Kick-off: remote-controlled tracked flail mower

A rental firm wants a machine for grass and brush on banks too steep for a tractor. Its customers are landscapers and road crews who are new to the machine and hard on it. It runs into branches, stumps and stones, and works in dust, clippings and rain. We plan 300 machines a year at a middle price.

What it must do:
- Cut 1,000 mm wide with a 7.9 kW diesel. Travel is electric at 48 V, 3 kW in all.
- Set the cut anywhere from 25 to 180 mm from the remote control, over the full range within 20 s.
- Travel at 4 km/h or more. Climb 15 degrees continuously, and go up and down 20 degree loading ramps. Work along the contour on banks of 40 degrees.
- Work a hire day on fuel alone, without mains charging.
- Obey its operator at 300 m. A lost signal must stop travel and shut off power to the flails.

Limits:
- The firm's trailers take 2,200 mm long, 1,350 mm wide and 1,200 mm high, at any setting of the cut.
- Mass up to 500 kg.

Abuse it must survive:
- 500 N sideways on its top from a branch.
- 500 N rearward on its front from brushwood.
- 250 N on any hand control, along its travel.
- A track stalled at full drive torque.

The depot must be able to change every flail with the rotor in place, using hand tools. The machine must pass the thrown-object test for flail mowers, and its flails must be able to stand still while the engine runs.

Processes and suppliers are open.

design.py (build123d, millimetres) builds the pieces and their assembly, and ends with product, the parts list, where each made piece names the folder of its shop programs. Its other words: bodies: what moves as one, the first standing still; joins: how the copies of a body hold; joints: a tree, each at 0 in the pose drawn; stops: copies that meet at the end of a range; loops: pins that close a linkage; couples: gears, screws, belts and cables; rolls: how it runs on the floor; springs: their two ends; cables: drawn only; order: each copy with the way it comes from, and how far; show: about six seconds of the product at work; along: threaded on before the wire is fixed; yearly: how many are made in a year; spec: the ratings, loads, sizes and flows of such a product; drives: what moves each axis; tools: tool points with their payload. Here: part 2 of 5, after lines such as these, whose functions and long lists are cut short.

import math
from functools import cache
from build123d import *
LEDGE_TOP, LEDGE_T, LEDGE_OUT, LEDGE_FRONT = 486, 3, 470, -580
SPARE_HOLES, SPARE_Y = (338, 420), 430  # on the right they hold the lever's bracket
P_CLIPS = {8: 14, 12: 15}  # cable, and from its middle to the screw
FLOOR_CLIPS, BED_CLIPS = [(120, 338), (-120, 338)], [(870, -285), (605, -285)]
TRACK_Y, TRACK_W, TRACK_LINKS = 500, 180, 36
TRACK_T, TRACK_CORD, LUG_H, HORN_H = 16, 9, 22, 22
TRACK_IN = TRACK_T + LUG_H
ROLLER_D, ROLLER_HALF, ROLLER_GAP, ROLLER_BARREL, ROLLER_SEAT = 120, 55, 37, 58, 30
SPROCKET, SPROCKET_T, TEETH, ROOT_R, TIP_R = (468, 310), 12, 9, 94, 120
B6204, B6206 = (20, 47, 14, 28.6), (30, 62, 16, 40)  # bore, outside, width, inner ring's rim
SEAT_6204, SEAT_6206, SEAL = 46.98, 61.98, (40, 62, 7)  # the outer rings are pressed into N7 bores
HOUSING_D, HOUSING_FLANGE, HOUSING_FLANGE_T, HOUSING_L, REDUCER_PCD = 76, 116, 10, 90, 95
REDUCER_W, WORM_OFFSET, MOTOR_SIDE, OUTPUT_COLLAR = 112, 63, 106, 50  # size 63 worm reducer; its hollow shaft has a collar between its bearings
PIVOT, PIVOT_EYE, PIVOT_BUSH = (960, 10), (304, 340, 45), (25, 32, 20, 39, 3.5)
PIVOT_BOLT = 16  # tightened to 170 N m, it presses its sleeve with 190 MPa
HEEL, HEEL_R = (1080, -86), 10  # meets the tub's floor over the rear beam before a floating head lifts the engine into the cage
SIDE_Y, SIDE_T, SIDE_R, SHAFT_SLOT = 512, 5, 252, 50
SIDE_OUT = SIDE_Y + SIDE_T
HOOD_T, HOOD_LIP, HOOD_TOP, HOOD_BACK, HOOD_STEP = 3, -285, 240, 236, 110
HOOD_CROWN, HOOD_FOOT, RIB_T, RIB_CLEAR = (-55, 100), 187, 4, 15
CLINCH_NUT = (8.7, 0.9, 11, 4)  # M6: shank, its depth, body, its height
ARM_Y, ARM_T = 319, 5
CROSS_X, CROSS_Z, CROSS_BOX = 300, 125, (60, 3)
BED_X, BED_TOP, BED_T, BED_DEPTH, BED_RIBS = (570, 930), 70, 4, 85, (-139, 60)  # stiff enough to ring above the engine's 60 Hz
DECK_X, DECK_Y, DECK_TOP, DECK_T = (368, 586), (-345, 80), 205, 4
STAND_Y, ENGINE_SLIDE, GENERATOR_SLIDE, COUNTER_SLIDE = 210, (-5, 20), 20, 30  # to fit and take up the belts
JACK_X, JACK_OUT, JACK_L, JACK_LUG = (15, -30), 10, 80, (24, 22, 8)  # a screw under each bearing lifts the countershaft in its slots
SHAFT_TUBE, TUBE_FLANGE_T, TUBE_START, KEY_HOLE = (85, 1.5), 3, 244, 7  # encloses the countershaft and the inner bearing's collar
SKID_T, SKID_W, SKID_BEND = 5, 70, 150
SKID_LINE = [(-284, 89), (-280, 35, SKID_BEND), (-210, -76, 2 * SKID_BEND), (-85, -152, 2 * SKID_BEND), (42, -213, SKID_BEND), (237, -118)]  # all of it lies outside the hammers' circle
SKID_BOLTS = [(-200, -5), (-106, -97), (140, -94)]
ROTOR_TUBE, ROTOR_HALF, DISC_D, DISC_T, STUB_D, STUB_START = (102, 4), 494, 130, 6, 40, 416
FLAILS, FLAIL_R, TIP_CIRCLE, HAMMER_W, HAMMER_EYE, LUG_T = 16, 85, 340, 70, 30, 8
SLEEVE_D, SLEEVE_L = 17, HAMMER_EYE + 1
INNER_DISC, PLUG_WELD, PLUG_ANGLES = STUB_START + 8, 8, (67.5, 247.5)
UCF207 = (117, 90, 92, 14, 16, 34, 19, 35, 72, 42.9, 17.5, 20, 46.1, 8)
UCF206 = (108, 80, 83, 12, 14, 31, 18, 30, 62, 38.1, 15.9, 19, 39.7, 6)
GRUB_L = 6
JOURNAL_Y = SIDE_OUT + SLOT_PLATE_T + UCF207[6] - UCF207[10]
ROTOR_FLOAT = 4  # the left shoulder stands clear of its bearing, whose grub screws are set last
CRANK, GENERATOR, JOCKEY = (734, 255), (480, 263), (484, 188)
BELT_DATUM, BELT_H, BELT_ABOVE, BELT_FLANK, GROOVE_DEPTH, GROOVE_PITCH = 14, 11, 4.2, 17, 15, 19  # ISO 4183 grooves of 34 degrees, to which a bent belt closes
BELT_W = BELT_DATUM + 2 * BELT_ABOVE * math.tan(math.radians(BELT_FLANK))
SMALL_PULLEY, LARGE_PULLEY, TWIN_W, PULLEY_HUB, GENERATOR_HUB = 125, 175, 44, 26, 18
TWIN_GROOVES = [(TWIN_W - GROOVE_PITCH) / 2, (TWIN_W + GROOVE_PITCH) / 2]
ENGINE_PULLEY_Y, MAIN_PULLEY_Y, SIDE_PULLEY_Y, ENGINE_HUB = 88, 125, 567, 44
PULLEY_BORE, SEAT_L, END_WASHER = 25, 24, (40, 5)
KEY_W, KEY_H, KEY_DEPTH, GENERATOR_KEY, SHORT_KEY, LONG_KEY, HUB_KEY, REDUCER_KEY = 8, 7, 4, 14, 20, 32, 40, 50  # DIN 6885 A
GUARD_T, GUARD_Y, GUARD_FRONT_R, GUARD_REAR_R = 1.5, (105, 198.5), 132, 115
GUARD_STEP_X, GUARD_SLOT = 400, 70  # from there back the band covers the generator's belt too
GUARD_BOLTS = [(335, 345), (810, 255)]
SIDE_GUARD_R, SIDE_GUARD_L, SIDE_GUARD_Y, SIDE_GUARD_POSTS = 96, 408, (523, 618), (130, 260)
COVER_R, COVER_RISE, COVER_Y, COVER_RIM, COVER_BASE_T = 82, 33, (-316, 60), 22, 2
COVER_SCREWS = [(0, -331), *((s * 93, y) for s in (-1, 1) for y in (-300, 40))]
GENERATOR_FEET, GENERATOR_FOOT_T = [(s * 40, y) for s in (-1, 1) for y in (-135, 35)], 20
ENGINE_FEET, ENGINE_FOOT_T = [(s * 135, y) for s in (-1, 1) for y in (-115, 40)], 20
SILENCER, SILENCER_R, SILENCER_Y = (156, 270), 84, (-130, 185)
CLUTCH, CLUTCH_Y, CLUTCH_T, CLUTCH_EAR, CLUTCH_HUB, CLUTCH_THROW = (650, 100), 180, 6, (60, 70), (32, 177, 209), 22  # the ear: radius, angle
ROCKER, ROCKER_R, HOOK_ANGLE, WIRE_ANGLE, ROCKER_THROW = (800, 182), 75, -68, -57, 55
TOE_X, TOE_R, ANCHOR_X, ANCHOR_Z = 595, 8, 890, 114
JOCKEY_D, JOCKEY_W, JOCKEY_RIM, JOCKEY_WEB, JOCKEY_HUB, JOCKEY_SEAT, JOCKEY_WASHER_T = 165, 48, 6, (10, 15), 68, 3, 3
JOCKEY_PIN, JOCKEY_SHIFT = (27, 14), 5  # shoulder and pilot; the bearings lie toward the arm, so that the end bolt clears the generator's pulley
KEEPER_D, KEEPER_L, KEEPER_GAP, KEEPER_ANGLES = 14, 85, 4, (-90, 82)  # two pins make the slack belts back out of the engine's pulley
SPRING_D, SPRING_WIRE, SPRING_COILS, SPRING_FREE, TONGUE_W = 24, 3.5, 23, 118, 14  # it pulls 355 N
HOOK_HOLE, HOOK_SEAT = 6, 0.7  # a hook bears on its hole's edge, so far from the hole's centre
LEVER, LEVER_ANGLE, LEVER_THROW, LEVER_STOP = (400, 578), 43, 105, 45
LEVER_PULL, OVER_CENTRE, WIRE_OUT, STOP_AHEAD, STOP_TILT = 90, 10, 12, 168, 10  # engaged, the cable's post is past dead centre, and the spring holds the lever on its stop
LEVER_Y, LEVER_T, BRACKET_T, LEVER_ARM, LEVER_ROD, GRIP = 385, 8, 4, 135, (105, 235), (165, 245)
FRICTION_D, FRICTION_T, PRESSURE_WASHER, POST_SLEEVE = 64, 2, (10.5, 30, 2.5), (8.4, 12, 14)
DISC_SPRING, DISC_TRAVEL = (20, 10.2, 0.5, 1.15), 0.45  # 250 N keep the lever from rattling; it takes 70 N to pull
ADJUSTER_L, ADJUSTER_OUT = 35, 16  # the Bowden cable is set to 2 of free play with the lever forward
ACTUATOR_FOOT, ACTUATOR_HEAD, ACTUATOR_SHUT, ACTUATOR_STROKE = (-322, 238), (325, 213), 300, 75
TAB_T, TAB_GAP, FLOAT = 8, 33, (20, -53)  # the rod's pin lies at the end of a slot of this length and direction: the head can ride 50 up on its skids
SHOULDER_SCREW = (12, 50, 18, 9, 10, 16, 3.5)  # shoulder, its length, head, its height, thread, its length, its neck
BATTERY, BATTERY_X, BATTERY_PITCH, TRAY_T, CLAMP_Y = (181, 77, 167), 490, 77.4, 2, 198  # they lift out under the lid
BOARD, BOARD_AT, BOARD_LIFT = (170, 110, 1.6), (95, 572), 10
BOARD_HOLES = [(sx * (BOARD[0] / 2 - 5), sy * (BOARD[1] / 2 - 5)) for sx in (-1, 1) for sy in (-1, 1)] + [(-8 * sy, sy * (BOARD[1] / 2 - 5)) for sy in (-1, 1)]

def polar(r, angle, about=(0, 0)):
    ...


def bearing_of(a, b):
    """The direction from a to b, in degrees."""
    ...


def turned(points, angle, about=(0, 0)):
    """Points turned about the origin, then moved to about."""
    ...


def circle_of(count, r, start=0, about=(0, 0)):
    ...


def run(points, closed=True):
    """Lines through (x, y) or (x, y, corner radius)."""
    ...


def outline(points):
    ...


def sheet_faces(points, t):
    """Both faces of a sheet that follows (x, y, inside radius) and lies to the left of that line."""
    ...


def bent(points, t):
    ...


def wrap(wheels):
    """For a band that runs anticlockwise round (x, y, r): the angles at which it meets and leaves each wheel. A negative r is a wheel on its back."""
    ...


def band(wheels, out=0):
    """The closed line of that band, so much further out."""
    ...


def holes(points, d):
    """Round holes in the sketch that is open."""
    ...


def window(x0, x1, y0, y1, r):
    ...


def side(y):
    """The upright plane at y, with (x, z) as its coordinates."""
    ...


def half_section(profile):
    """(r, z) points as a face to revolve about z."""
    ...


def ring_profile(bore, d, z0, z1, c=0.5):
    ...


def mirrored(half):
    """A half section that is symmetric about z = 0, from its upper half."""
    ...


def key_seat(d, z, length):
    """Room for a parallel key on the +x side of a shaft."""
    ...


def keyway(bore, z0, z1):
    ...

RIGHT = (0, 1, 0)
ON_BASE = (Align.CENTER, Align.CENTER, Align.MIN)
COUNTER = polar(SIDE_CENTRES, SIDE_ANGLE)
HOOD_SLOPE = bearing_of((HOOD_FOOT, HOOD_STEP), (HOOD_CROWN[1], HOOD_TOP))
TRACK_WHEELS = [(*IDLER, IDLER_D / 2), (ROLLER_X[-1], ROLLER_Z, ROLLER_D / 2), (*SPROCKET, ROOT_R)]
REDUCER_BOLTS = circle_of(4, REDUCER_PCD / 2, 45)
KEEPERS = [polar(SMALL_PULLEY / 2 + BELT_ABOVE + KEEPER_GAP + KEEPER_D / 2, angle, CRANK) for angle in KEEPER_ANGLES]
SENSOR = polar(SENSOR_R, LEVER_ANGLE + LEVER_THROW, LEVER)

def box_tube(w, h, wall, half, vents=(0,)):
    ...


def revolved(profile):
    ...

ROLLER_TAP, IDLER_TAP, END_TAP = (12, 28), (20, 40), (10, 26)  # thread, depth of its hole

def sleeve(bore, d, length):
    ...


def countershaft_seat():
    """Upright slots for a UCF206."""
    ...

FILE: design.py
def make_skid_runner():
    with BuildPart() as runner:
        with BuildSketch():
            add(bent(SKID_LINE, SKID_T))
        extrude(amount=SKID_W)
    return runner.part


SKID_TOP = sheet_faces(SKID_LINE, SKID_T)[1]


def make_skid_web():
    heel = polar(22, bearing_of(SKID_TOP[3], SKID_TOP[4]), SKID_TOP[3])
    with BuildPart() as web:
        with BuildSketch():
            add(outline([*SKID_TOP[:4], heel, (heel[0] - 6, -100, 20), (-155, -20, 80), (-200, 40, 40), (-222, SKID_TOP[0][1], 5)]))
            holes(SKID_BOLTS[:2], 11)
        extrude(amount=SKID_T)
    return web.part


def make_skid_tab():
    along = bearing_of(*SKID_TOP[-2:])
    drop = math.dist(SKID_BOLTS[2], SKID_TOP[-1]) * math.sin(math.radians(bearing_of(SKID_TOP[-1], SKID_BOLTS[2]) - along))
    with BuildPart() as tab:
        with BuildSketch():
            with Locations(Pos(*SKID_BOLTS[2]) * Rot(0, 0, along)):
                add(outline([(-18, -drop), (18, -drop), (18, 20, 8), (-18, 20, 8)]))
            holes(SKID_BOLTS[2:], 11)
        extrude(amount=SKID_T)
    return tab.part


# ================================================================ Cradle
DECK_UNDER = DECK_TOP - DECK_T
CLUTCH_MID, ANCHOR_TOP = CLUTCH_Y + CLUTCH_T / 2, ANCHOR_Z + 16
CROSS_REAR, CROSS_TOP = CROSS_X + CROSS_BOX[0] / 2, CROSS_Z + CROSS_BOX[0] / 2


def make_cradle_arm():
    x, z = PIVOT
    with BuildPart() as arm:
        with BuildSketch():
            add(outline([(HOOD_BACK, -10), (x + 45, z - 45, 44), (x + 45, z + 45, 30), (BED_X[1] + 10, BED_TOP + 10, 30), (640, BED_TOP + 10, 20), (DECK_X[1], DECK_UNDER), (DECK_X[0], DECK_UNDER),
                         (CROSS_X - 42, CROSS_TOP + 12, 10), (HOOD_BACK, HOOD_STEP - 6)]))
            add(Face(band([(x, z, 40), (*HEEL, HEEL_R)])))
            add(outline([(360, 35, 15), (545, 35, 15), (545, 165, 15), (360, 165, 15)]), mode=Mode.SUBTRACT)
            holes([PIVOT], PIVOT_EYE[2] + 0.4)
        extrude(amount=ARM_T)
    return arm.part


PIVOT_SEAT = PIVOT_BUSH[1] - 0.04


def make_pivot_eye(bore=PIVOT_SEAT):
    return sleeve(bore, PIVOT_EYE[2], PIVOT_EYE[1] - PIVOT_EYE[0])  # both are welded in on one mandrel, then bored in line


PIVOT_SLEEVE_L = PIVOT_EYE[1] - PIVOT_EYE[0] + 2 * PIVOT_BUSH[4] + 1


def make_pivot_sleeve():
    return sleeve(PIVOT_BOLT + 0.2, PIVOT_BUSH[0] - 0.15, PIVOT_SLEEVE_L)


def make_cradle_beam():
    return box_tube(CROSS_BOX[0], *CROSS_BOX, ARM_Y)


def make_actuator_tab():
    (x, z), low, end = ACTUATOR_HEAD, CROSS_TOP - CROSS_BOX[0] + 6, polar(*FLOAT, ACTUATOR_HEAD)
    middle = ((x + end[0]) / 2, (z + end[1]) / 2)
    with BuildPart() as tab:
        with BuildSketch():
            add(outline([(CROSS_REAR, low), (CROSS_REAR + 8, low), (CROSS_REAR + 8, end[1]), (x - 14, z + 10), (CROSS_X - 24, CROSS_TOP), (CROSS_REAR, CROSS_TOP, 2 * CROSS_BOX[1])]))
            SlotCenterPoint(middle, end, 40)
            SlotCenterPoint(middle, end, SHOULDER_SCREW[0] + 0.5, mode=Mode.SUBTRACT)
        extrude(amount=TAB_T)
    return tab.part


BED_LINE = [(BED_X[1], BED_TOP - BED_DEPTH), (BED_X[1], BED_TOP, 5), (BED_X[0], BED_TOP, 5), (BED_X[0], BED_TOP - BED_DEPTH)]


def make_engine_bed():
    with BuildPart() as bed:
        with BuildSketch(Plane.XZ):
            add(bent(BED_LINE, BED_T))
        extrude(amount=ARM_Y, both=True)
        with BuildSketch(Plane.XY.offset(BED_TOP)):
            with Locations(*[(CRANK[0] + x + sum(ENGINE_SLIDE) / 2, y) for x, y in ENGINE_FEET]):
                SlotCenterToCenter(ENGINE_SLIDE[1] - ENGINE_SLIDE[0], 11)
            with Locations(*[(x, y - P_CLIPS[12]) for x, y in BED_CLIPS]):
                Circle(3.3)
            for y0, y1 in ((-270, -170), (90, 160), (235, 295)):
                add(window(CRANK[0] - 95, CRANK[0] + 95, y0, y1, 25))
            add(window(CRANK[0] - 80, CRANK[0] + 80, -110, 40, 25))  # for the oil drain
        extrude(amount=-BED_T, mode=Mode.SUBTRACT)
    return bed.part


def make_bed_rib():
    with BuildPart() as rib:  # beside a pair of the engine's feet
        with BuildSketch():
            add(outline(sheet_faces(BED_LINE, BED_T)[1]))
        extrude(amount=BED_T)
    return rib.part


def make_generator_deck():
    with BuildPart() as deck:
        with BuildSketch():
            add(window(*DECK_X, *DECK_Y, 5))
            with Locations((GENERATOR[0], 0)):
                holes(COVER_SCREWS, CLINCH_NUT[0])
                with Locations(*GENERATOR_FEET):
                    SlotCenterToCenter(2 * GENERATOR_SLIDE, 9, mode=Mode.SUBTRACT)
                for y0, y1 in ((-290, -165), (-105, 5)):
                    add(window(-45, 45, y0, y1, 20), mode=Mode.SUBTRACT)  # for cooling air and its lead
        extrude(amount=DECK_T)
    return deck.part


def make_deck_rib():
    with BuildPart() as rib:
        with BuildSketch():
            add(outline([(CROSS_REAR, CROSS_Z - 24), (400, 150, 30), (545, 150, 20), (BED_X[0] + 9, BED_TOP), (BED_X[0] + 40, BED_TOP), (DECK_X[1], DECK_UNDER), (DECK_X[0], DECK_UNDER), (CROSS_REAR, CROSS_Z + 24)]))
        extrude(amount=ARM_T)
    return rib.part


def make_bearing_stand():
    half, top = UCF206[0] / 2 + 8, COUNTER[1] + UCF206[0] / 2 + COUNTER_SLIDE + 6
    with BuildPart() as stand:
        with BuildSketch():
            add(outline([polar(125, HOOD_SLOPE, (HOOD_FOOT, HOOD_STEP)), (HOOD_FOOT, HOOD_STEP), (HOOD_BACK - 6, HOOD_STEP), (CROSS_X - 38, CROSS_TOP), (CROSS_REAR - 6, CROSS_TOP), (GUARD_BOLTS[0][0] + 30, GUARD_BOLTS[0][1], 20),
                         (COUNTER[0] + half, top, 15), (COUNTER[0] - half, top, 15)]))
            countershaft_seat()
            holes(GUARD_BOLTS[:1], 9)
        extrude(amount=ARM_T)
    return stand.part


def make_jack_lug():
    wide, out, t = JACK_LUG
    with BuildPart() as lug:
        with BuildSketch():
            add(outline([(-wide / 2, 0), (wide / 2, 0), (wide / 2, out, 6), (-wide / 2, out, 6)]))
            holes([(0, JACK_OUT)], 8)
        extrude(amount=t)
    return lug.part


def make_clutch_post():
    x, z = GUARD_BOLTS[1]
    with BuildPart() as post:
        with BuildSketch():
            add(outline([(CLUTCH[0] - 45, BED_TOP), (ANCHOR_X + ARM_T, BED_TOP), (ANCHOR_X + ARM_T, ANCHOR_TOP, 10), (x + 4, z + 32, 18), (KEEPERS[0][0] - 20, KEEPERS[0][1] + 18), (CLUTCH[0] - 30, CLUTCH[1] + 25, 20)]))
            add(window(CLUTCH[0] + 70, ANCHOR_X - 50, BED_TOP + 25, ROCKER[1] - 40, 15), mode=Mode.SUBTRACT)
            holes([CLUTCH, ROCKER], 12.5)
            holes([(x, z), KEEPERS[0]], 9)
        extrude(amount=ARM_T)
    return post.part


def make_spring_anchor():
    with BuildPart() as anchor:
        with BuildSketch():
            add(outline([(CLUTCH_MID - 15, BED_TOP), (STAND_Y, BED_TOP), (STAND_Y, ANCHOR_TOP - 4), (CLUTCH_MID - 15, ANCHOR_TOP, 8)]))
            holes([(CLUTCH_MID, ANCHOR_Z)], 8.5)  # the cable's adjuster
        extrude(amount=ARM_T)
    return anchor.part


# ================================================================ Rotor
# It is straightened on its journals after welding, and balanced with its hammers on.
PLUG_HOLES = [(angle, s * (INNER_DISC + DISC_T / 2)) for s in (-1, 1) for angle in PLUG_ANGLES]


def make_rotor_tube():
    with BuildPart() as tube:
        Cylinder(ROTOR_TUBE[0] / 2, 2 * ROTOR_HALF)
        Cylinder(ROTOR_TUBE[0] / 2 - ROTOR_TUBE[1], 2 * ROTOR_HALF, mode=Mode.SUBTRACT)
        with Locations(*[Pos(0, 0, z) * Rot(0, 0, angle) * Rot(0, 90, 0) for angle, z in PLUG_HOLES]):
            Cylinder(PLUG_WELD / 2, ROTOR_TUBE[0], align=ON_BASE, mode=Mode.SUBTRACT)  # the inner discs are plug welded through these
    return tube.part


def rotor_disc(d):
    with BuildPart() as disc:
        with BuildSketch():
            Circle(d / 2)
            holes([(0, 0)], STUB_D + 0.3)
            holes(circle_of(2, 34), 6)  # vents
        extrude(amount=DISC_T)
    return disc.part


def make_end_disc():
    return rotor_disc(DISC_D)  # its rim keeps wound grass off the bearing


def make_inner_disc():
    return rotor_disc(ROTOR_TUBE[0] - 2 * ROTOR_TUBE[1] - 0.3)


def pulley_seat(d, z):
    """The end of a shaft of diameter d, with a shoulder at z."""
    return [(d / 2, z - 1), (d / 2 - 1, z), (PULLEY_BORE / 2, z), (PULLEY_BORE / 2, z + SEAT_L - 0.5), (PULLEY_BORE / 2 - 0.5, z + SEAT_L), (0, z + SEAT_L)]


def stub_root(shoulder):
    return [(0, STUB_START), (STUB_D / 2 - 1, STUB_START), (STUB_D / 2, STUB_START + 1), (STUB_D / 2, shoulder), (UCF207[7] / 2, shoulder)]


def make_short_stub():
    with BuildPart() as stub:
        revolve(half_section(stub_root(JOURNAL_Y - ROTOR_FLOAT) + [(UCF207[7] / 2, SIDE_PULLEY_Y - 1), (UCF207[7] / 2 - 1, SIDE_PULLEY_Y), (0, SIDE_PULLEY_Y)]), Axis.Z)
    return stub.part


def make_long_stub():
    with BuildPart() as stub:
        revolve(half_section(stub_root(JOURNAL_Y) + pulley_seat(UCF207[7], SIDE_PULLEY_Y)), Axis.Z)
        add(key_seat(PULLEY_BORE, SIDE_PULLEY_Y + SEAT_L / 2, SHORT_KEY), mode=Mode.SUBTRACT)
        with Locations((0, 0, SIDE_PULLEY_Y + SEAT_L)):
            Hole(END_TAP[0] / 2, END_TAP[1])
    return stub.part


def make_flail_lug():
    with BuildPart() as lug:
        with BuildSketch():
            add(outline([(30, -25), (FLAIL_R + 18, -17, 16), (FLAIL_R + 18, 17, 16), (30, 25)]))
            Circle(ROTOR_TUBE[0] / 2, mode=Mode.SUBTRACT)
            holes([(FLAIL_R, 0)], 12.5)
        extrude(amount=LUG_T)
    return lug.part


HAMMER_LEAD = 24
HAMMER_REACH = math.sqrt((TIP_CIRCLE / 2) ** 2 - HAMMER_LEAD**2) - FLAIL_R


def hammer_blank():
    """The pin runs along z, the blade points along x and cuts toward y."""
    eye, wide = HAMMER_EYE / 2, HAMMER_W / 2
    with BuildPart() as hammer:
        with BuildSketch() as profile:
            Circle(eye)
            add(outline([(8, -9), (HAMMER_REACH - 11, -6, 14), (HAMMER_REACH, HAMMER_LEAD), (HAMMER_REACH - 1, HAMMER_LEAD + 0.4), (HAMMER_REACH - 22, 2.5, 12), (8, 7)]))  # bevelled to its edge
            fillet(profile.vertices().filter_by_position(Axis.X, 9, eye - 0.1), 8)
        extrude(amount=wide, both=True)
        with BuildSketch(Plane.XZ):
            add(outline([(-20, -eye), (28, -eye, 25), (58, -wide, 10), (110, -wide), (110, wide), (58, wide, 10), (28, eye, 25), (-20, eye)]))
        extrude(amount=40, both=True, mode=Mode.INTERSECT)
    return hammer.part


def make_hammer():
    with BuildPart() as hammer:
        add(hammer_blank())
        Hole(SLEEVE_D / 2 + 0.25)
    return hammer.part


def make_hammer_sleeve():
    return sleeve(12.2, SLEEVE_D, SLEEVE_L)


# ================================================================ Belt drive
def pulley(d, width, grooves, hub):
    """B grooves at these heights; the hub starts at z = 0 and the rest is bored out."""
    rim, bore, cup = d / 2 + BELT_ABOVE, PULLEY_BORE / 2, d / 2 + BELT_ABOVE - GROOVE_DEPTH - 5
    top, bottom = BELT_W / 2, BELT_W / 2 - GROOVE_DEPTH * math.tan(math.radians(BELT_FLANK))
    with BuildPart() as wheel:
        inside = [(cup, width), (cup, hub)] if hub < width else []
        revolve(half_section([(bore, 0.5), (bore + 0.5, 0), (rim - 0.5, 0), (rim, 0.5), (rim, width - 0.5), (rim - 0.5, width), *inside, (bore, hub)]), Axis.Z)
        for z in grooves:
            revolve(half_section([(rim, z - top), (rim, z + top), (rim - GROOVE_DEPTH, z + bottom), (rim - GROOVE_DEPTH, z - bottom)]), Axis.Z, mode=Mode.SUBTRACT)
        add(keyway(PULLEY_BORE, 0, hub), mode=Mode.SUBTRACT)
    return wheel.part


def make_engine_pulley():
    shift = MAIN_PULLEY_Y - ENGINE_PULLEY_Y
    return pulley(SMALL_PULLEY, shift + TWIN_W, [PULLEY_HUB / 2] + [shift + z for z in TWIN_GROOVES], ENGINE_HUB)


def make_large_pulley():
    return pulley(LARGE_PULLEY, TWIN_W, TWIN_GROOVES, PULLEY_HUB)


def make_side_pulley():
    return pulley(SMALL_PULLEY, TWIN_W, TWIN_GROOVES, PULLEY_HUB)


def make_generator_pulley():
    return pulley(SMALL_PULLEY, PULLEY_HUB, [PULLEY_HUB / 2], GENERATOR_HUB)


def make_end_washer():
    with BuildPart() as washer:
        with BuildSketch():
            Circle(END_WASHER[0] / 2)
            holes([(0, 0)], 10.5)
        extrude(amount=END_WASHER[1])
    return washer.part


COUNTER_HALF = (SIDE_PULLEY_Y - MAIN_PULLEY_Y - PULLEY_HUB) / 2


def make_countershaft():
    with BuildPart() as shaft:
        revolve(half_section(mirrored(pulley_seat(UCF206[7], COUNTER_HALF))), Axis.Z)
        for s in (-1, 1):
            add(key_seat(PULLEY_BORE, s * (COUNTER_HALF + SEAT_L / 2), SHORT_KEY), mode=Mode.SUBTRACT)
        with Locations(Pos(0, 0, COUNTER_HALF + SEAT_L), Pos(0, 0, -COUNTER_HALF - SEAT_L) * Rot(180, 0, 0)):
            Hole(END_TAP[0] / 2, END_TAP[1])
    return shaft.part


def key_holes():
    """In the shaft tube, over the inner bearing's grub screws."""
    return [Pos(0, 0, STAND_Y + ARM_T - TUBE_START) * seat * Pos(0, 0, (SHAFT_TUBE[0] - UCF206[7]) / 2) for seat in grub_seats(UCF206)]


def make_shaft_tube():
    with BuildPart() as tube:
        Cylinder(SHAFT_TUBE[0] / 2, SIDE_Y - TUBE_FLANGE_T - TUBE_START, align=ON_BASE)
        Hole(SHAFT_TUBE[0] / 2 - SHAFT_TUBE[1])
        with Locations(*key_holes()):
            Cylinder(KEY_HOLE / 2, KEY_HOLE, mode=Mode.SUBTRACT)
    return tube.part


def make_tube_flange():
    with BuildPart() as flange:  # moves with the outer bearing, and is long enough to keep its slots shut
        with BuildSketch():
            RectangleRounded(UCF206[0], UCF206[0] + 2 * COUNTER_SLIDE - 12, 10)
            holes([(0, 0)], UCF206[7] + 6)
            holes(circle_of(4, UCF206[2] / math.sqrt(2), 45), 11)
        extrude(amount=TUBE_FLANGE_T)
    return flange.part


def guard_line():
    """The outside of the main guard's band, from behind the engine's pulley over the top and down the hood."""
    top = wrap([(*CRANK, GUARD_REAR_R), (*COUNTER, GUARD_FRONT_R)])[0][1]

    def corners(centre, r, start, end):
        step = (end - start) / 2
        return [polar(r / math.cos(math.radians(step / 2)), start + step * k, centre) + (r - GUARD_T,) for k in (0.5, 1.5)]

    down = HOOD_SLOPE + 90
    return [(CRANK[0] + GUARD_REAR_R, CRANK[1] - 30), *corners(CRANK, GUARD_REAR_R, 0, top), *corners(COUNTER, GUARD_FRONT_R, top, down), polar(95, down + 90, polar(GUARD_FRONT_R, down, COUNTER))]


def make_guard_band():
    with BuildPart() as guard:
        with BuildSketch():
            add(bent(guard_line(), GUARD_T))
        extrude(amount=GUARD_Y[1] - ENGINE_PULLEY_Y)
        line = guard_line()
        with Locations(Pos(GUARD_STEP_X, line[2][1] + (GUARD_STEP_X - line[2][0]) * (line[3][1] - line[2][1]) / (line[3][0] - line[2][0]), GUARD_Y[1] - GUARD_Y[0]) * Rot(0, 0, bearing_of(line[3], line[2]))):
            Box(1000, 1000, GUARD_Y[0] - ENGINE_PULLEY_Y, align=(Align.MAX, Align.CENTER, Align.MIN), mode=Mode.SUBTRACT)
    return guard.part


def make_guard_back():
    line = sheet_faces(guard_line(), GUARD_T)[0]
    with BuildPart() as back:
        with BuildSketch():
            add(outline(line + [(CROSS_REAR + 15, 185, 20), (JOCKEY[0] - 80, CLUTCH[1] + 20, 20), (CLUTCH[0] - 70, CLUTCH[1] + 20, 20), (CLUTCH[0] - 10, line[0][1], 20)]))
            with Locations(polar(85, HOOD_SLOPE + 180, COUNTER)):
                SlotCenterToCenter(200, GUARD_SLOT, rotation=HOOD_SLOPE, mode=Mode.SUBTRACT)  # drops over the countershaft
            holes([*GUARD_BOLTS, KEEPERS[1]], 9)
        extrude(amount=GUARD_T)
    return back.part


def make_guard_boss():
    return sleeve(8, 24, STAND_Y - GUARD_Y[1] - GUARD_T)


def make_side_guard_band():
    r, inner = SIDE_GUARD_R, SIDE_GUARD_R - GUARD_T
    with BuildPart() as half:  # two halves meet half way between the pulleys
        with BuildSketch():
            add(bent([(SIDE_GUARD_L / 2, r), (-r, r, inner), (-r, -r, inner), (SIDE_GUARD_L / 2, -r)], GUARD_T))
        extrude(amount=SIDE_GUARD_Y[1] - SIDE_GUARD_Y[0])
    return half.part


def make_side_guard_face():
    with BuildPart() as face:
        with BuildSketch():
            with Locations((SIDE_GUARD_L / 2, 0)):
                SlotCenterToCenter(SIDE_GUARD_L, 2 * SIDE_GUARD_R)
            holes([(x, 0) for x in SIDE_GUARD_POSTS], 9)
        extrude(amount=GUARD_T)
    return face.part


POST_TAP = (8, 22)


def make_guard_post():
    length = SIDE_GUARD_Y[1] - SIDE_OUT
    with BuildPart() as post:
        Cylinder(10, length, align=ON_BASE)
        chamfer(post.edges().filter_by(GeomType.CIRCLE), 0.5)
        with Locations(Pos(0, 0, length), Rot(180, 0, 0)):
            Hole(POST_TAP[0] / 2, POST_TAP[1])
    return post.part


def make_belt_keeper():
    with BuildPart() as keeper:
        Cylinder(KEEPER_D / 2, KEEPER_L, align=ON_BASE)
        chamfer(keeper.edges().filter_by(GeomType.CIRCLE), 0.5)
        with Locations(Rot(180, 0, 0)):
            Hole(POST_TAP[0] / 2, POST_TAP[1])
    return keeper.part


COVER_LINE = [(COVER_R, 0), (COVER_R, COVER_RISE + COVER_R, COVER_R - GUARD_T), (-COVER_R, COVER_RISE + COVER_R, COVER_R - GUARD_T), (-COVER_R, 0)]


def make_cover_shell():
    with BuildPart() as shell:
        with BuildSketch():
            add(bent(COVER_LINE, GUARD_T))
        extrude(amount=COVER_Y[1] - COVER_Y[0])
    return shell.part


def make_cover_end():
    with BuildPart() as end:
        with BuildSketch():
            add(outline(sheet_faces(COVER_LINE, GUARD_T)[0]))
            with Locations((0, 60)):
                Circle(5, mode=Mode.SUBTRACT)
                with PolarLocations(0, 6, start_angle=53):
                    add(Face(band([(12, 0, 2), (43, 0, 4.5)])), mode=Mode.SUBTRACT)
        extrude(amount=GUARD_T)
    return end.part


def make_cover_base():
    out, inner, (y0, y1) = COVER_R + COVER_RIM, COVER_R - 4, COVER_Y
    with BuildPart() as base:
        with BuildSketch():
            add(outline([(-out, y0 - COVER_RIM - 3, 5), (out, y0 - COVER_RIM - 3, 5), (out, y1, 3), (inner, y1), (inner, y0 + 4, 3), (-inner, y0 + 4, 3), (-inner, y1), (-out, y1, 3)]))
            holes(COVER_SCREWS, 7)
        extrude(amount=COVER_BASE_T)
    return base.part


# ================================================================ Clutch
JOCKEY_ARM = (JOCKEY[0] - CLUTCH[0], JOCKEY[1] - CLUTCH[1])
HOOKS = [polar(*CLUTCH_EAR, CLUTCH), polar(ROCKER_R, HOOK_ANGLE, ROCKER)]
SPRING_FITTED, SPRING_ANGLE = round(math.dist(*HOOKS), 1), bearing_of(*HOOKS)


def bar(a, b, width):
    """A round-ended bar in the sketch that is open."""
    add(Face(band([(*a, width / 2), (*b, width / 2)])))


def make_clutch_arm():
    hook = polar(*CLUTCH_EAR)
    knee, toe = polar(-20, SPRING_ANGLE, hook), turned([(TOE_X - CLUTCH[0], BED_TOP + TOE_R - CLUTCH[1])], -CLUTCH_THROW)[0]
    with BuildPart() as arm:
        with BuildSketch():
            Circle(26)
            bar((0, 0), JOCKEY_ARM, 36)
            bar((0, 0), knee, 22)
            bar(knee, hook, TONGUE_W)
            bar(polar(math.hypot(*toe), bearing_of((0, 0), JOCKEY_ARM)), toe, 2 * TOE_R)  # lands on the engine bed
            holes([(0, 0)], CLUTCH_HUB[0] + 0.3)
            holes([JOCKEY_ARM], JOCKEY_PIN[1] + 0.3)
            holes([polar(-HOOK_SEAT, SPRING_ANGLE, hook)], HOOK_HOLE)
        extrude(amount=CLUTCH_T)
    return arm.part


def make_clutch_rocker():
    hook, eye = polar(ROCKER_R, HOOK_ANGLE), polar(ROCKER_R, WIRE_ANGLE)
    knee = polar(28, SPRING_ANGLE + 85, eye)
    with BuildPart() as rocker:  # cranked round the spring's end
        with BuildSketch():
            Circle(24)
            bar((0, 0), knee, 24)
            bar(knee, eye, 20)
            bar(polar(14, SPRING_ANGLE, hook), hook, TONGUE_W)
            holes([(0, 0)], CLUTCH_HUB[0] + 0.3)
            holes([polar(HOOK_SEAT, SPRING_ANGLE, hook), eye], HOOK_HOLE)  # spring's hook, cable's Z end
        extrude(amount=CLUTCH_T)
    return rocker.part


CLUTCH_BORE = 20


def make_clutch_hub(bore=CLUTCH_BORE):
    return sleeve(bore, CLUTCH_HUB[0], CLUTCH_HUB[2] - CLUTCH_HUB[1])  # reamed after welding


CLUTCH_SLEEVE_L = STAND_Y - CLUTCH_HUB[1] + 0.5


def make_clutch_sleeve():
    return sleeve(12.2, 19.85, CLUTCH_SLEEVE_L)  # runs greased in the hub


JOCKEY_Y, JOCKEY_STACK = MAIN_PULLEY_Y + TWIN_W / 2, JOCKEY_SEAT + B6204[2]
JOCKEY_DISH = [(JOCKEY_D / 2 - JOCKEY_RIM, JOCKEY_W / 2), (JOCKEY_D / 2 - JOCKEY_RIM - 1.5, JOCKEY_WEB[0] / 2, 3), (JOCKEY_HUB / 2 + 1.5, JOCKEY_WEB[1] / 2, 4), (JOCKEY_HUB / 2, JOCKEY_W / 2)]  # left as cast; the web thickens toward the hub, which feeds it


def make_jockey():
    r, seat, end = JOCKEY_D / 2, SEAT_6204 / 2, JOCKEY_W / 2
    near, far = JOCKEY_SHIFT + JOCKEY_SEAT, JOCKEY_SHIFT - JOCKEY_SEAT
    bore = [(seat + 0.5, end), (seat, end - 0.5), (seat, near), (seat - 3, near), (seat - 3, far), (seat, far), (seat, 0.5 - end), (seat + 0.5, -end)]
    with BuildPart() as jockey:  # 1.3 times the engine's pulley, as it runs on the belts' backs
        revolve(half_section(mirrored([(r, end - 1), (r - 1, end), *JOCKEY_DISH]) + bore), Axis.Z)
    return jockey.part


def make_jockey_spacer():
    return sleeve(B6204[0] + 0.2, JOCKEY_PIN[0], 2 * JOCKEY_SEAT)  # between the inner rings, as long as the wheel's shoulder


def make_jockey_pin():
    (shoulder, pilot), seat, face = (d / 2 for d in JOCKEY_PIN), B6204[0] / 2, CLUTCH_Y - JOCKEY_Y - JOCKEY_SHIFT
    low, high = 1 - JOCKEY_STACK, face + CLUTCH_T - 1
    with BuildPart() as pin:  # both ends stop 1 short, so that the washers clamp the inner rings and the arm
        revolve(half_section([(0, low), (seat - 0.5, low), (seat, low + 0.5), (seat, JOCKEY_STACK), (shoulder, JOCKEY_STACK), (shoulder, face), (pilot, face), (pilot, high - 0.5), (pilot - 0.5, high), (0, high)]), Axis.Z)
        with Locations(Pos(0, 0, low) * Rot(180, 0, 0), Pos(0, 0, high)):
            Hole(POST_TAP[0] / 2, POST_TAP[1])
    return pin.part


def make_jockey_washer():
    with BuildPart() as washer:
        with BuildSketch():
            Circle(JOCKEY_PIN[0] / 2)
            holes([(0, 0)], 8.5)
        extrude(amount=JOCKEY_WASHER_T)
    return washer.part


def make_clutch_spring():
    with BuildPart() as spring:
        Cylinder(SPRING_D / 2, SPRING_FITTED, align=ON_BASE)
        Cylinder(SPRING_D / 2 - SPRING_WIRE, SPRING_FITTED, align=ON_BASE, mode=Mode.SUBTRACT)
    return spring.part


BRACKET_X, STOP_HEAD = (SPARE_HOLES[0] - 20, LEVER[0] + 60), 13  # a screw's head runs in the bracket's slot and ends the throw
LEVER_FACE, STOP_X = LEVER_Y + BRACKET_T + FRICTION_T, LEVER[0] - STOP_AHEAD
WIRE_REACH = FRICTION_T + LEVER_T + WIRE_OUT


def make_lever_bracket():
    top, z = LEVER[1] + 62, LEVER[1]
    with BuildPart() as bracket:
        with BuildSketch(Plane.YZ.offset(BRACKET_X[0])):
            add(bent([(LEVER_Y, top), (LEVER_Y, LEDGE_TOP, 5), (SPARE_Y + 22, LEDGE_TOP)], BRACKET_T))
        extrude(amount=BRACKET_X[1] - BRACKET_X[0])
        with BuildSketch(side(LEVER_Y)):  # reaches forward to the cable's stop
            add(outline([(BRACKET_X[0], top), (STOP_X - 10, z + 18, 5), (STOP_X - 10, z - 22, 5), (BRACKET_X[0], z - 55)]))
        extrude(amount=BRACKET_T, dir=RIGHT)
        with BuildSketch(side(LEVER_Y)):
            with Locations(SENSOR):
                Circle(9)
            with Locations(LEVER):
                Circle(5.1)
                over = math.degrees(0.25 / LEVER_STOP)
                SlotArc(Edge.make_three_point_arc(*(polar(LEVER_STOP, LEVER_ANGLE + a) for a in (over, LEVER_THROW / 2, LEVER_THROW - over))), STOP_HEAD + 0.5)
        extrude(amount=BRACKET_T, dir=RIGHT, mode=Mode.SUBTRACT)
        with Locations(*[(x, SPARE_Y, LEDGE_TOP + BRACKET_T) for x in SPARE_HOLES]):
            Hole(6.5, BRACKET_T)
    return bracket.part


def make_cable_stop():
    with BuildPart() as stop:
        with BuildSketch():
            add(outline([(0, -14), (WIRE_REACH + 10, -14, 8), (WIRE_REACH + 10, 14, 8), (0, 14)]))
            holes([(WIRE_REACH, 0)], 8.5)
        extrude(amount=BRACKET_T)
    return stop.part

CABLE_POST = polar(LEVER_PULL, -OVER_CENTRE - LEVER_ANGLE)


def make_lever_plate():
    with BuildPart() as plate:
        with BuildSketch():
            add(Face(band([(0, 0, FRICTION_D / 2 + 4), (*CABLE_POST, 12)])))
            add(outline([(0, -18), (LEVER_ARM, -11, 2), (LEVER_ARM, 11, 2), (0, 18)]))
            with Locations((LEVER_ROD[0], 0)):
                Rectangle(LEVER_ARM, 10.2, align=(Align.MIN, Align.CENTER), mode=Mode.SUBTRACT)  # the rod is welded into it
            holes([(0, 0)], 10.2)
            holes([(LEVER_STOP, 0), CABLE_POST], 8)
        extrude(amount=LEVER_T)
    return plate.part


def make_lever_rod():
    with BuildPart() as rod:
        Cylinder(5, LEVER_ROD[1] - LEVER_ROD[0], align=ON_BASE)
    return rod.part


def make_friction_washer():
    with BuildPart() as washer:
        with BuildSketch():
            Circle(FRICTION_D / 2)
            holes([(0, 0)], 10.5)
        extrude(amount=FRICTION_T)
    return washer.part


# ================================================================ Electrics bay
def make_battery_tray():
    half = BATTERY[0] / 2 + TRAY_T + 0.5
    with BuildPart() as tray:
        with BuildSketch(Plane.XZ):
            add(bent([(-half, 30), (-half, 0, 2), (half, 0, 2), (half, 30)], TRAY_T))
        extrude(amount=CLAMP_Y + 15, both=True)
        with Locations((0, -CLAMP_Y), (0, CLAMP_Y)):
            Hole(4.5)
    return tray.part


def make_battery_clamp():
    with BuildPart() as clamp:
        with BuildSketch(Plane.XZ):
            add(bent([(-22, 16), (-22, 0, 2), (22, 0, 2), (22, 16)], TRAY_T))
        extrude(amount=CLAMP_Y + 15, both=True)
        with Locations((0, -CLAMP_Y), (0, CLAMP_Y)):
            Hole(4.5)
    return clamp.part


def make_relay_board():
    with BuildPart() as board:
        with BuildSketch():
            Rectangle(*BOARD[:2])
            holes(BOARD_HOLES, 3.2)
        extrude(amount=BOARD[2])
    return board.part


# ================================================================ Bought parts
HEXAGON = {4: (7, 2.8, 3.2, 5), 6: (10, 4, 5.2, 7), 8: (13, 5.3, 6.8, 9.2), 10: (16, 6.4, 8.4, 11.4), 12: (18, 7.5, 10.8, 14.4), 16: (24, 10, 14.8, 19.6), 20: (30, 12.5, 18, 24)}  # flats, head, nut, lock nut
WASHER = {6: (6.4, 12, 1.6), 8: (8.4, 16, 1.6), 10: (10.5, 20, 2), 12: (13, 24, 2.5), 16: (17, 30, 3), 20: (21, 37, 3)}
LOCK_WASHER = {6: (6.1, 11.8, 1.6), 8: (8.1, 14.8, 2), 10: (10.2, 18.1, 2.2), 12: (12.2, 21.1, 2.5)}  # DIN 127 B, pressed flat
ROUND_HEAD = {("ISO4762", 6): (10, 6, 5), ("ISO4762", 8): (13, 8, 6), ("ISO7380", 6): (10.5, 3.3, 4), ("ISO7045", 4): (8, 3.1, 2.5), ("ISO7045", 3): (5.6, 2.4, 2)}  # across, high, recess


def hexagon(flats, height):
    with BuildPart() as prism:
        with BuildSketch():
            RegularPolygon(flats / 2, 6, major_radius=False)
        extrude(amount=height)
        revolve(half_section([(flats / 2, height), (flats * 0.6, height), (flats * 0.6, height - flats * 0.07)]), Axis.Z, mode=Mode.SUBTRACT)
    return prism.part


@cache
def make_screw(standard, d, length):
    with BuildPart() as screw:
        if standard == "ISO4017":
            add(hexagon(*HEXAGON[d][:2]))
        elif standard != "ROD":
            across, high, recess = ROUND_HEAD[standard, d]
            Cylinder(across / 2, high, align=ON_BASE)
            fillet(screw.edges().sort_by(Axis.Z)[-1], high * (0.08 if standard == "ISO4762" else 0.6))
            with BuildSketch(Plane.XY.offset(high)):
                RegularPolygon(recess / 2, 6, major_radius=False)
            extrude(amount=-high * 0.55, mode=Mode.SUBTRACT)
        Cylinder(d / 2, length, align=(Align.CENTER, Align.CENTER, Align.MAX))
    return screw.part


@cache
def make_nut(standard, d):
    flats, _, high, locking = HEXAGON[d]
    with BuildPart() as nut:
        add(hexagon(flats, high))
        if standard == "ISO10511":
            with Locations((0, 0, high)):
                Cone(flats * 0.47, flats * 0.4, locking - high, align=ON_BASE)
        Hole(d / 2)
    return nut.part


@cache
def make_ring(bore, d, high):
    with BuildPart() as ring:
        Cylinder(d / 2, high, align=ON_BASE)
        Hole(bore / 2)
    return ring.part


@cache
def make_lock_washer(d):
    bore, outside, t = LOCK_WASHER[d]
    with BuildPart() as washer:
        add(make_ring(bore, outside, t))
        with Locations(Pos(outside / 2, 0, t / 2) * Rot(30, 0, 0)):
            Box(outside, 0.5, 4 * t, mode=Mode.SUBTRACT)
    return washer.part


def make_shoulder_screw():
    d, length, head, high, end, end_l, neck = SHOULDER_SCREW
    with BuildPart() as screw:
        revolve(half_section([(0, high), (head / 2 - 0.8, high), (head / 2, high - 0.8), (head / 2, 0), (d / 2, 0), (d / 2, -length), (end / 2 - 0.9, -length), (end / 2 - 0.9, -length - neck),
                              (end / 2, -length - neck), (end / 2, -length - end_l), (0, -length - end_l)]), Axis.Z)
        with BuildSketch(Plane.XY.offset(high)):
            RegularPolygon(d / 4, 6, major_radius=False)
        extrude(amount=-4, mode=Mode.SUBTRACT)
    return screw.part


def make_cable_adjuster():
    with BuildPart() as adjuster:  # the sheath seats in its head
        add(hexagon(10, 12))
        Cylinder(4, ADJUSTER_L, align=(Align.CENTER, Align.CENTER, Align.MAX))
        with Locations((0, 0, 12)):
            CounterBoreHole(1.6, 3.2, 10)
    return adjuster.part


def make_clinch_nut():
    shank, deep, body, high = CLINCH_NUT
    return revolved([(3, -deep), (shank / 2, -deep), (shank / 2, 0), (body / 2, 0), (body / 2, high), (3, high)])


def make_castle_nut():
    with BuildPart() as nut:
        add(hexagon(30, 16))
        Cylinder(14, 23, align=ON_BASE)
        Hole(10)
        with Locations((0, 0, 16)):
            with PolarLocations(0, 3, angular_range=180):
                Box(40, 4.5, 8, align=ON_BASE, mode=Mode.SUBTRACT)
    return nut.part


def make_pin(d, length):
    with BuildPart() as pin:
        Cylinder(d / 2, length, align=ON_BASE)
        chamfer(pin.edges().filter_by(GeomType.CIRCLE), 0.4)
    return pin.part


@cache
def make_key(length):
    with BuildPart() as key:
        with BuildSketch():
            SlotOverall(length, KEY_W)
        extrude(amount=KEY_H)
    return key.part


def make_shaft_seal():
    r, h, w = SEAL[0] / 2, (SEAL[1] - SEAL[0]) / 2, SEAL[2]  # h is the room between shaft and housing
    ring = [(0.93, 0), (1, 0.1), (1, 0.9), (0.93, 1), (0.76, 1), (0.72, 0.95), (0.72, 0.28)]
    lip = [(0.3, 0.28), (0.25, 0.42), (0.3, 0.56), (0.3, 0.76), (0.36, 0.8), (0.36, 0.88), (0.3, 0.95), (0.23, 0.95), (0, 0.72), (0.205, 0.28), (0.22, 0)]
    with BuildPart() as seal:
        with BuildSketch(Plane.XZ):
            with BuildLine():
                Polyline(*[(r + a * h, b * w) for a, b in ring], *[(r + a * w, b * w) for a, b in lip], close=True)
            make_face()
            with Locations((r + 0.34 * w, 0.66 * w)):
                Circle(0.07 * w)  # garter spring
            with BuildLine():
                Polyline(*[(r + a * w, b * w) for a, b in [(0.25, 0.02), (0.25, 0.2), (0, 0.1), (0, 0.04)]], close=True)  # dust lip
            make_face()
        revolve(axis=Axis.Z)
    return seal.part


def make_disc_spring():
    outside, bore, t, high = DISC_SPRING
    with BuildPart() as disc:
        with BuildSketch(Plane.XZ):
            Polygon((outside / 2, 0), (outside / 2, t), (bore / 2, high), (bore / 2, high - t), align=None)
            fillet(vertices(), 0.12 * t)
        revolve(axis=Axis.Z)
    return disc.part


def make_bush():
    bore, d, length, flange, t = PIVOT_BUSH
    return revolved([(bore / 2, t - length), (d / 2, t - length), (d / 2, 0), (flange / 2, 0), (flange / 2, t), (bore / 2, t)])


def make_flange_housing(size):
    a, hub_d, square, hole, flange, high, middle, _, seat = size[:9]
    with BuildPart() as housing:
        with BuildSketch():
            RectangleRounded(a, a, (a - square) / 2)
        extrude(amount=flange)
        fillet(housing.edges().group_by(Axis.Z)[-1], 1.5)
        with Locations((0, 0, flange)):
            Cone(hub_d / 2 - 0.5, 0.46 * hub_d, high - flange, align=ON_BASE)
        with Locations(Pos(0, 0, (flange + high) / 2 + 1) * Rot(0, 0, 90) * Rot(0, 90, 0)):  # grease nipple
            Cylinder(3.5, hub_d / 2 + 4, align=ON_BASE)
            Cylinder(2.2, hub_d / 2 + 8, align=ON_BASE)
        with Locations((0, 0, middle)):
            Sphere(seat / 2 + 0.05, mode=Mode.SUBTRACT)
        Cylinder(0.42 * a, 0.7 * flange, mode=Mode.SUBTRACT)
        Cylinder(seat / 2 - 3, 2 * middle, mode=Mode.SUBTRACT)
        with GridLocations(square, square, 2, 2):
            Cylinder(hole / 2, 3 * flange, mode=Mode.SUBTRACT)
    return housing.part


def make_flange_outer_ring(size):
    middle, _, seat, _, _, wide, rim, _ = size[6:]
    with BuildPart() as ring:
        with Locations((0, 0, middle)):
            Sphere(seat / 2)
            Cylinder(seat, wide, mode=Mode.INTERSECT)
            Cylinder(rim / 2 + 0.05, wide, mode=Mode.SUBTRACT)
            with Locations((0, 0, -wide / 2), (0, 0, wide / 2)):
                Cylinder(0.2 * rim + 0.3 * seat, 2.4, mode=Mode.SUBTRACT)
    return ring.part


def grub_seats(size):
    """Where the two grub screws meet the shaft, with z outward."""
    middle, bore, _, length, short, _, _, grub = size[6:]
    return [Pos(0, 0, middle - short + length - grub + 1) * Rot(0, 0, turn) * Pos(bore / 2, 0, 0) * Rot(0, 90, 0) for turn in (-150, -30)]


def make_grub_screw(d):
    with BuildPart() as screw:
        Cylinder(d / 2, GRUB_L, align=(Align.CENTER, Align.CENTER, Align.MAX))
        chamfer(screw.edges().sort_by(Axis.Z)[0], 0.6)
        with BuildSketch():
            RegularPolygon(d / 4, 6, major_radius=False)
        extrude(amount=-2.3, mode=Mode.SUBTRACT)
    return screw.part


def make_flange_inner_ring(size):
    middle, bore, _, length, short, _, rim, grub = size[6:]
    with BuildPart() as ring:
        revolve(half_section(ring_profile(bore, rim, middle - short, middle - short + length, 0.6)), Axis.Z)
        with Locations(*grub_seats(size)):
            Cylinder(grub / 2, 3 * GRUB_L, mode=Mode.SUBTRACT)
    return ring.part


def band_section(wheels):
    """The plane across a band where it meets its first wheel, with x outward."""
    on = wrap(wheels)[0][0]
    return Plane(origin=(*polar(wheels[0][2], on, wheels[0]), 0), x_dir=(*polar(1, on), 0), z_dir=(*polar(1, on + 90), 0))


def make_belt(wheels):
    low, under = BELT_W / 2 - BELT_H * math.tan(math.radians(BELT_FLANK)), BELT_ABOVE - BELT_H
    with BuildPart() as belt:
        with BuildSketch(band_section(wheels)):
            add(outline([(BELT_ABOVE, -BELT_W / 2), (BELT_ABOVE, BELT_W / 2), (under, low), (under, -low)]))
        sweep(path=band(wheels))
    return belt.part


def track_stations(shift):
    """A place on the track's inner face for each link, x along the track and y inward; links start from a sprocket tooth."""
    cord = band(TRACK_WHEELS, TRACK_CORD)
    tooth = cord.param_at_point((*polar(ROOT_R + TRACK_CORD, 60, SPROCKET), 0))
    places = []
    for k in range(TRACK_LINKS):
        share = (tooth + (k + shift) / TRACK_LINKS) % 1
        at, way = cord.position_at(share), cord.tangent_at(share)
        places.append(Pos(at) * Rot(0, 0, math.degrees(math.atan2(way.Y, way.X))) * Pos(0, TRACK_CORD))
    return places


def make_track():
    half, top = TRACK_W / 2, -TRACK_IN
    with BuildPart() as link:
        with BuildSketch():
            add(outline([(-17, 5 - TRACK_T), (-5, top), (5, top), (17, 5 - TRACK_T)]))
        extrude(amount=half, both=True)
        with BuildSketch(Plane.ZY):  # a tread bar: high toward each edge, low in the middle
            add(outline([(-half, 0), (-half, top + 18), (24 - half, top), (-34, top), (-18, top + 11), (18, top + 11), (34, top), (half - 24, top), (half, top + 18), (half, 0)]))
        extrude(amount=20, both=True, mode=Mode.INTERSECT)
    with BuildPart() as horn:
        with BuildSketch():
            add(outline([(-14, -4), (14, -4), (6, HORN_H), (-6, HORN_H)]))
        extrude(amount=6, both=True)
    with BuildPart() as track:
        with BuildSketch(band_section(TRACK_WHEELS)):  # thinner toward its edges
            add(outline(mirrored([(0, ROLLER_HALF + 3), (TRACK_T / 2, half), (TRACK_T, half)])))
        sweep(path=band(TRACK_WHEELS))
        with Locations(*track_stations(0.5)):
            add(link.part)
            with Locations((0, 0, -24), (0, 0, 24)):
                add(horn.part)
        with Locations(*track_stations(0)):
            Box(38, 2 * TRACK_T + 20, 24, mode=Mode.SUBTRACT)  # the sprocket's teeth reach through
    return track.part


def make_gear_motor():
    """Output along z, which is 0 at the mounting face; the motor stands upright (y) ahead of the output. Both faces are alike."""
    mid = -REDUCER_W / 2
    upright = Plane(origin=(-WORM_OFFSET, 0, mid), x_dir=(1, 0, 0), z_dir=(0, 1, 0))
    with BuildPart() as unit:
        with BuildSketch(Plane.XY.offset(mid)):
            add(window(-WORM_OFFSET - 39, 72, -72, 72, 14))
        extrude(amount=REDUCER_W / 2 - 6, both=True)
        with Locations((0, 0, mid)):
            Cylinder(HOUSING_FLANGE / 2, REDUCER_W)
            Cylinder(20.1, REDUCER_W, mode=Mode.SUBTRACT)
            Cylinder(25.1, OUTPUT_COLLAR + 0.1, mode=Mode.SUBTRACT)
        with Locations(*[Pos(*p, z) * Rot(turn, 0, 0) for p in REDUCER_BOLTS for z, turn in ((0, 0), (-REDUCER_W, 180))]):
            Hole(4, 18)
        with BuildSketch(upright.offset(72)):
            Circle(42)
        extrude(amount=23)
        with BuildSketch(upright.offset(95)):
            RectangleRounded(MOTOR_SIDE, MOTOR_SIDE, 14)
        extrude(amount=190)
        with BuildSketch(upright.offset(285)):  # brake and Hall sensors
            Circle(48)
        extrude(amount=45)
        with BuildSketch(upright.offset(235)):  # socket for its plug
            with Locations((MOTOR_SIDE / 2 + 8, 0)):
                RectangleRounded(24, 44, 4)
        extrude(amount=40)
    return unit.part


def make_reducer_output():
    with BuildPart() as output:
        revolve(half_section(ring_profile(PULLEY_BORE, 40, -REDUCER_W, 0)), Axis.Z)
        revolve(half_section(ring_profile(PULLEY_BORE, 50, -(REDUCER_W + OUTPUT_COLLAR) / 2, (OUTPUT_COLLAR - REDUCER_W) / 2)), Axis.Z)
        add(keyway(PULLEY_BORE, -REDUCER_W, 0), mode=Mode.SUBTRACT)
    return output.part


def make_actuator():
    """Rear pin at the origin, along y; the rod points to +z and the motor lies at -y."""
    top = ACTUATOR_SHUT - 50
    with BuildPart() as case:
        with BuildSketch(Plane.XY.offset(20)):
            with Locations((0, -30)):
                SlotCenterToCenter(60, 66, rotation=90)
        extrude(amount=55)
        fillet(case.edges().filter_by(Plane.XY), 2.5)
        with BuildSketch(Plane.XZ):
            add(outline([(-16, 21), (-16, -16, 16), (16, -16, 16), (16, 21)]))
            holes([(0, 0)], SHOULDER_SCREW[0] + 0.2)
        extrude(amount=(TAB_GAP - 1) / 2, both=True)
        with Locations((0, 0, 75)):
            Cylinder(25, top - 75, align=ON_BASE)
            with Locations((0, -60)):
                Cylinder(28, 115, align=ON_BASE)
            Cylinder(15.15, top, align=ON_BASE, mode=Mode.SUBTRACT)
    return case.part


def make_actuator_rod():
    with BuildPart() as rod:
        with Locations((0, 0, 75)):
            Cylinder(15, ACTUATOR_SHUT - 93, align=ON_BASE)
        with BuildSketch(Plane.XZ):
            with Locations((0, ACTUATOR_SHUT)):
                add(outline([(-16, -18), (16, -18), (16, 16, 16), (-16, 16, 16)]))
                holes([(0, 0)], SHOULDER_SCREW[0] + 0.2)
        extrude(amount=(TAB_GAP - 1) / 2, both=True)
    return rod.part


# ---- The diesel, about its crankshaft
ENGINE_BASE, PTO_FACE, FAN_Y = BED_TOP - CRANK[1], 85, (-255, -150)
TANK = (-320, -128, -120, PTO_FACE, 158, 360)
CLEANER_R, BOWL_Z = 83, (325, 376)
INLET, INLET_FACE, INLET_BOLTS = (44, 310), -205, [(38, 340), (52, 286)]
INJECTOR, INJECTOR_ANGLE, INJECTOR_Y, PUMP = (-52, 342), 128, -25, (-106, 150)


def plain_head(flats, height):
    with BuildPart() as head:
        with BuildSketch():
            RegularPolygon(flats / 2, 6, major_radius=False)
        extrude(amount=height)
    return head.part


def inlet_flange():
    return Face(band([(*INLET_BOLTS[1], 10), (*INLET, 21), (*INLET_BOLTS[0], 10), (*INLET, 21)]))


def injector_axis():
    return Pos(INJECTOR[0], INJECTOR_Y, INJECTOR[1]) * Rot(0, 90 - INJECTOR_ANGLE, 0)


OIL_FILLER = Pos(164, 60, -82) * Rot(0, 65, 0)


def make_engine_block():
    with BuildPart() as block:
        with BuildSketch(side(FAN_Y[1])):
            add(outline([(-112, ENGINE_BASE), (112, ENGINE_BASE), (112, -80, 20), (140, -40, 30), (140, 80, 40), (90, 130, 15), (-80, 130, 15), (-112, 80, 40)]))
        extrude(amount=PTO_FACE - FAN_Y[1], dir=RIGHT)
        with BuildSketch(Plane.XY.offset(ENGINE_BASE)):
            add(window(-152, 152, -135, 60, 12))
            holes(ENGINE_FEET, 11)
        extrude(amount=ENGINE_FOOT_T)
        with BuildSketch(Plane(OIL_FILLER)):  # oil filler's neck
            Circle(15)
        extrude(amount=-70)
        with BuildSketch(Plane.XY.offset(130)):  # cylinder
            add(window(-55, 50, -110, 30, 30))
        extrude(amount=140)
        with BuildSketch(*[Plane.XY.offset(z) for z in range(142, 270, 16)]):  # fins
            add(window(-78, 68, -135, 55, 25))
        extrude(amount=5)
        with BuildSketch(Plane.XY.offset(262)):  # head
            add(window(-85, 68, -150, 60, 14))
        extrude(amount=72)
        with BuildSketch(Plane.XY.offset(318)):  # falls away beside the exhaust port
            add(window(34, 90, 0, 90, 8))
        extrude(amount=20, mode=Mode.SUBTRACT)
        with BuildSketch(Plane.XY.offset(262)):  # inlet casting
            add(window(5, 100, INLET_FACE, -150, 10))
        extrude(amount=50)
        with BuildSketch(side(INLET_FACE)):
            add(inlet_flange())
        extrude(amount=12, dir=RIGHT)
        with Locations((72, -188, 312), (84, -164, 312), (52, -120, 334), (44, -34, 334), (58, -18, 334), (-68, -120, 334)):
            add(plain_head(15, 10))  # head nuts
        with Locations((PUMP[0], INJECTOR_Y, 60)):  # injection pump
            Cylinder(12, PUMP[1] - 60, align=ON_BASE)
        with BuildSketch(side(34)):  # lifting eye, and the strap over the tank
            add(outline([(-124, 310), (-92, 310), (-92, 408, 22), (-138, 408, 14), (-144, 392, 3), (-152, 404, 10), (-188, 404, 14), (-188, TANK[5]), (-124, TANK[5])]))
            holes([(-114, 386)], 18)
        extrude(amount=4)
        with BuildSketch(Plane.YZ.offset(TANK[1])):  # tank's brackets
            with Locations((-70, 300), (30, 300)):
                Rectangle(30, 30)
        extrude(amount=45)
        with BuildSketch(Plane.YZ.offset(60)):  # exhaust stub
            with Locations((0, SILENCER[1])):
                Circle(24)
        extrude(amount=SILENCER[0] - SILENCER_R - 60)
        with BuildSketch(side(PTO_FACE)):
            Circle(17.6)
        extrude(amount=120, mode=Mode.SUBTRACT)
    return block.part


def make_injector():
    top = polar(64, INJECTOR_ANGLE, INJECTOR)
    pipe = [top, (*polar(34, INJECTOR_ANGLE, top), 9), (-120, 396, 9), (PUMP[0], 345, 40), PUMP]
    with BuildPart() as injector:  # with its union nut, and its pipe down to the pump
        with Locations(injector_axis()):
            Cylinder(8, 56, align=ON_BASE)
            with Locations((0, 0, 52)):
                add(plain_head(17, 14))
        with BuildSketch(Plane(injector_axis()).offset(64)):
            Circle(3)
        sweep(path=side(INJECTOR_Y) * run(pipe, closed=False))
    return injector.part
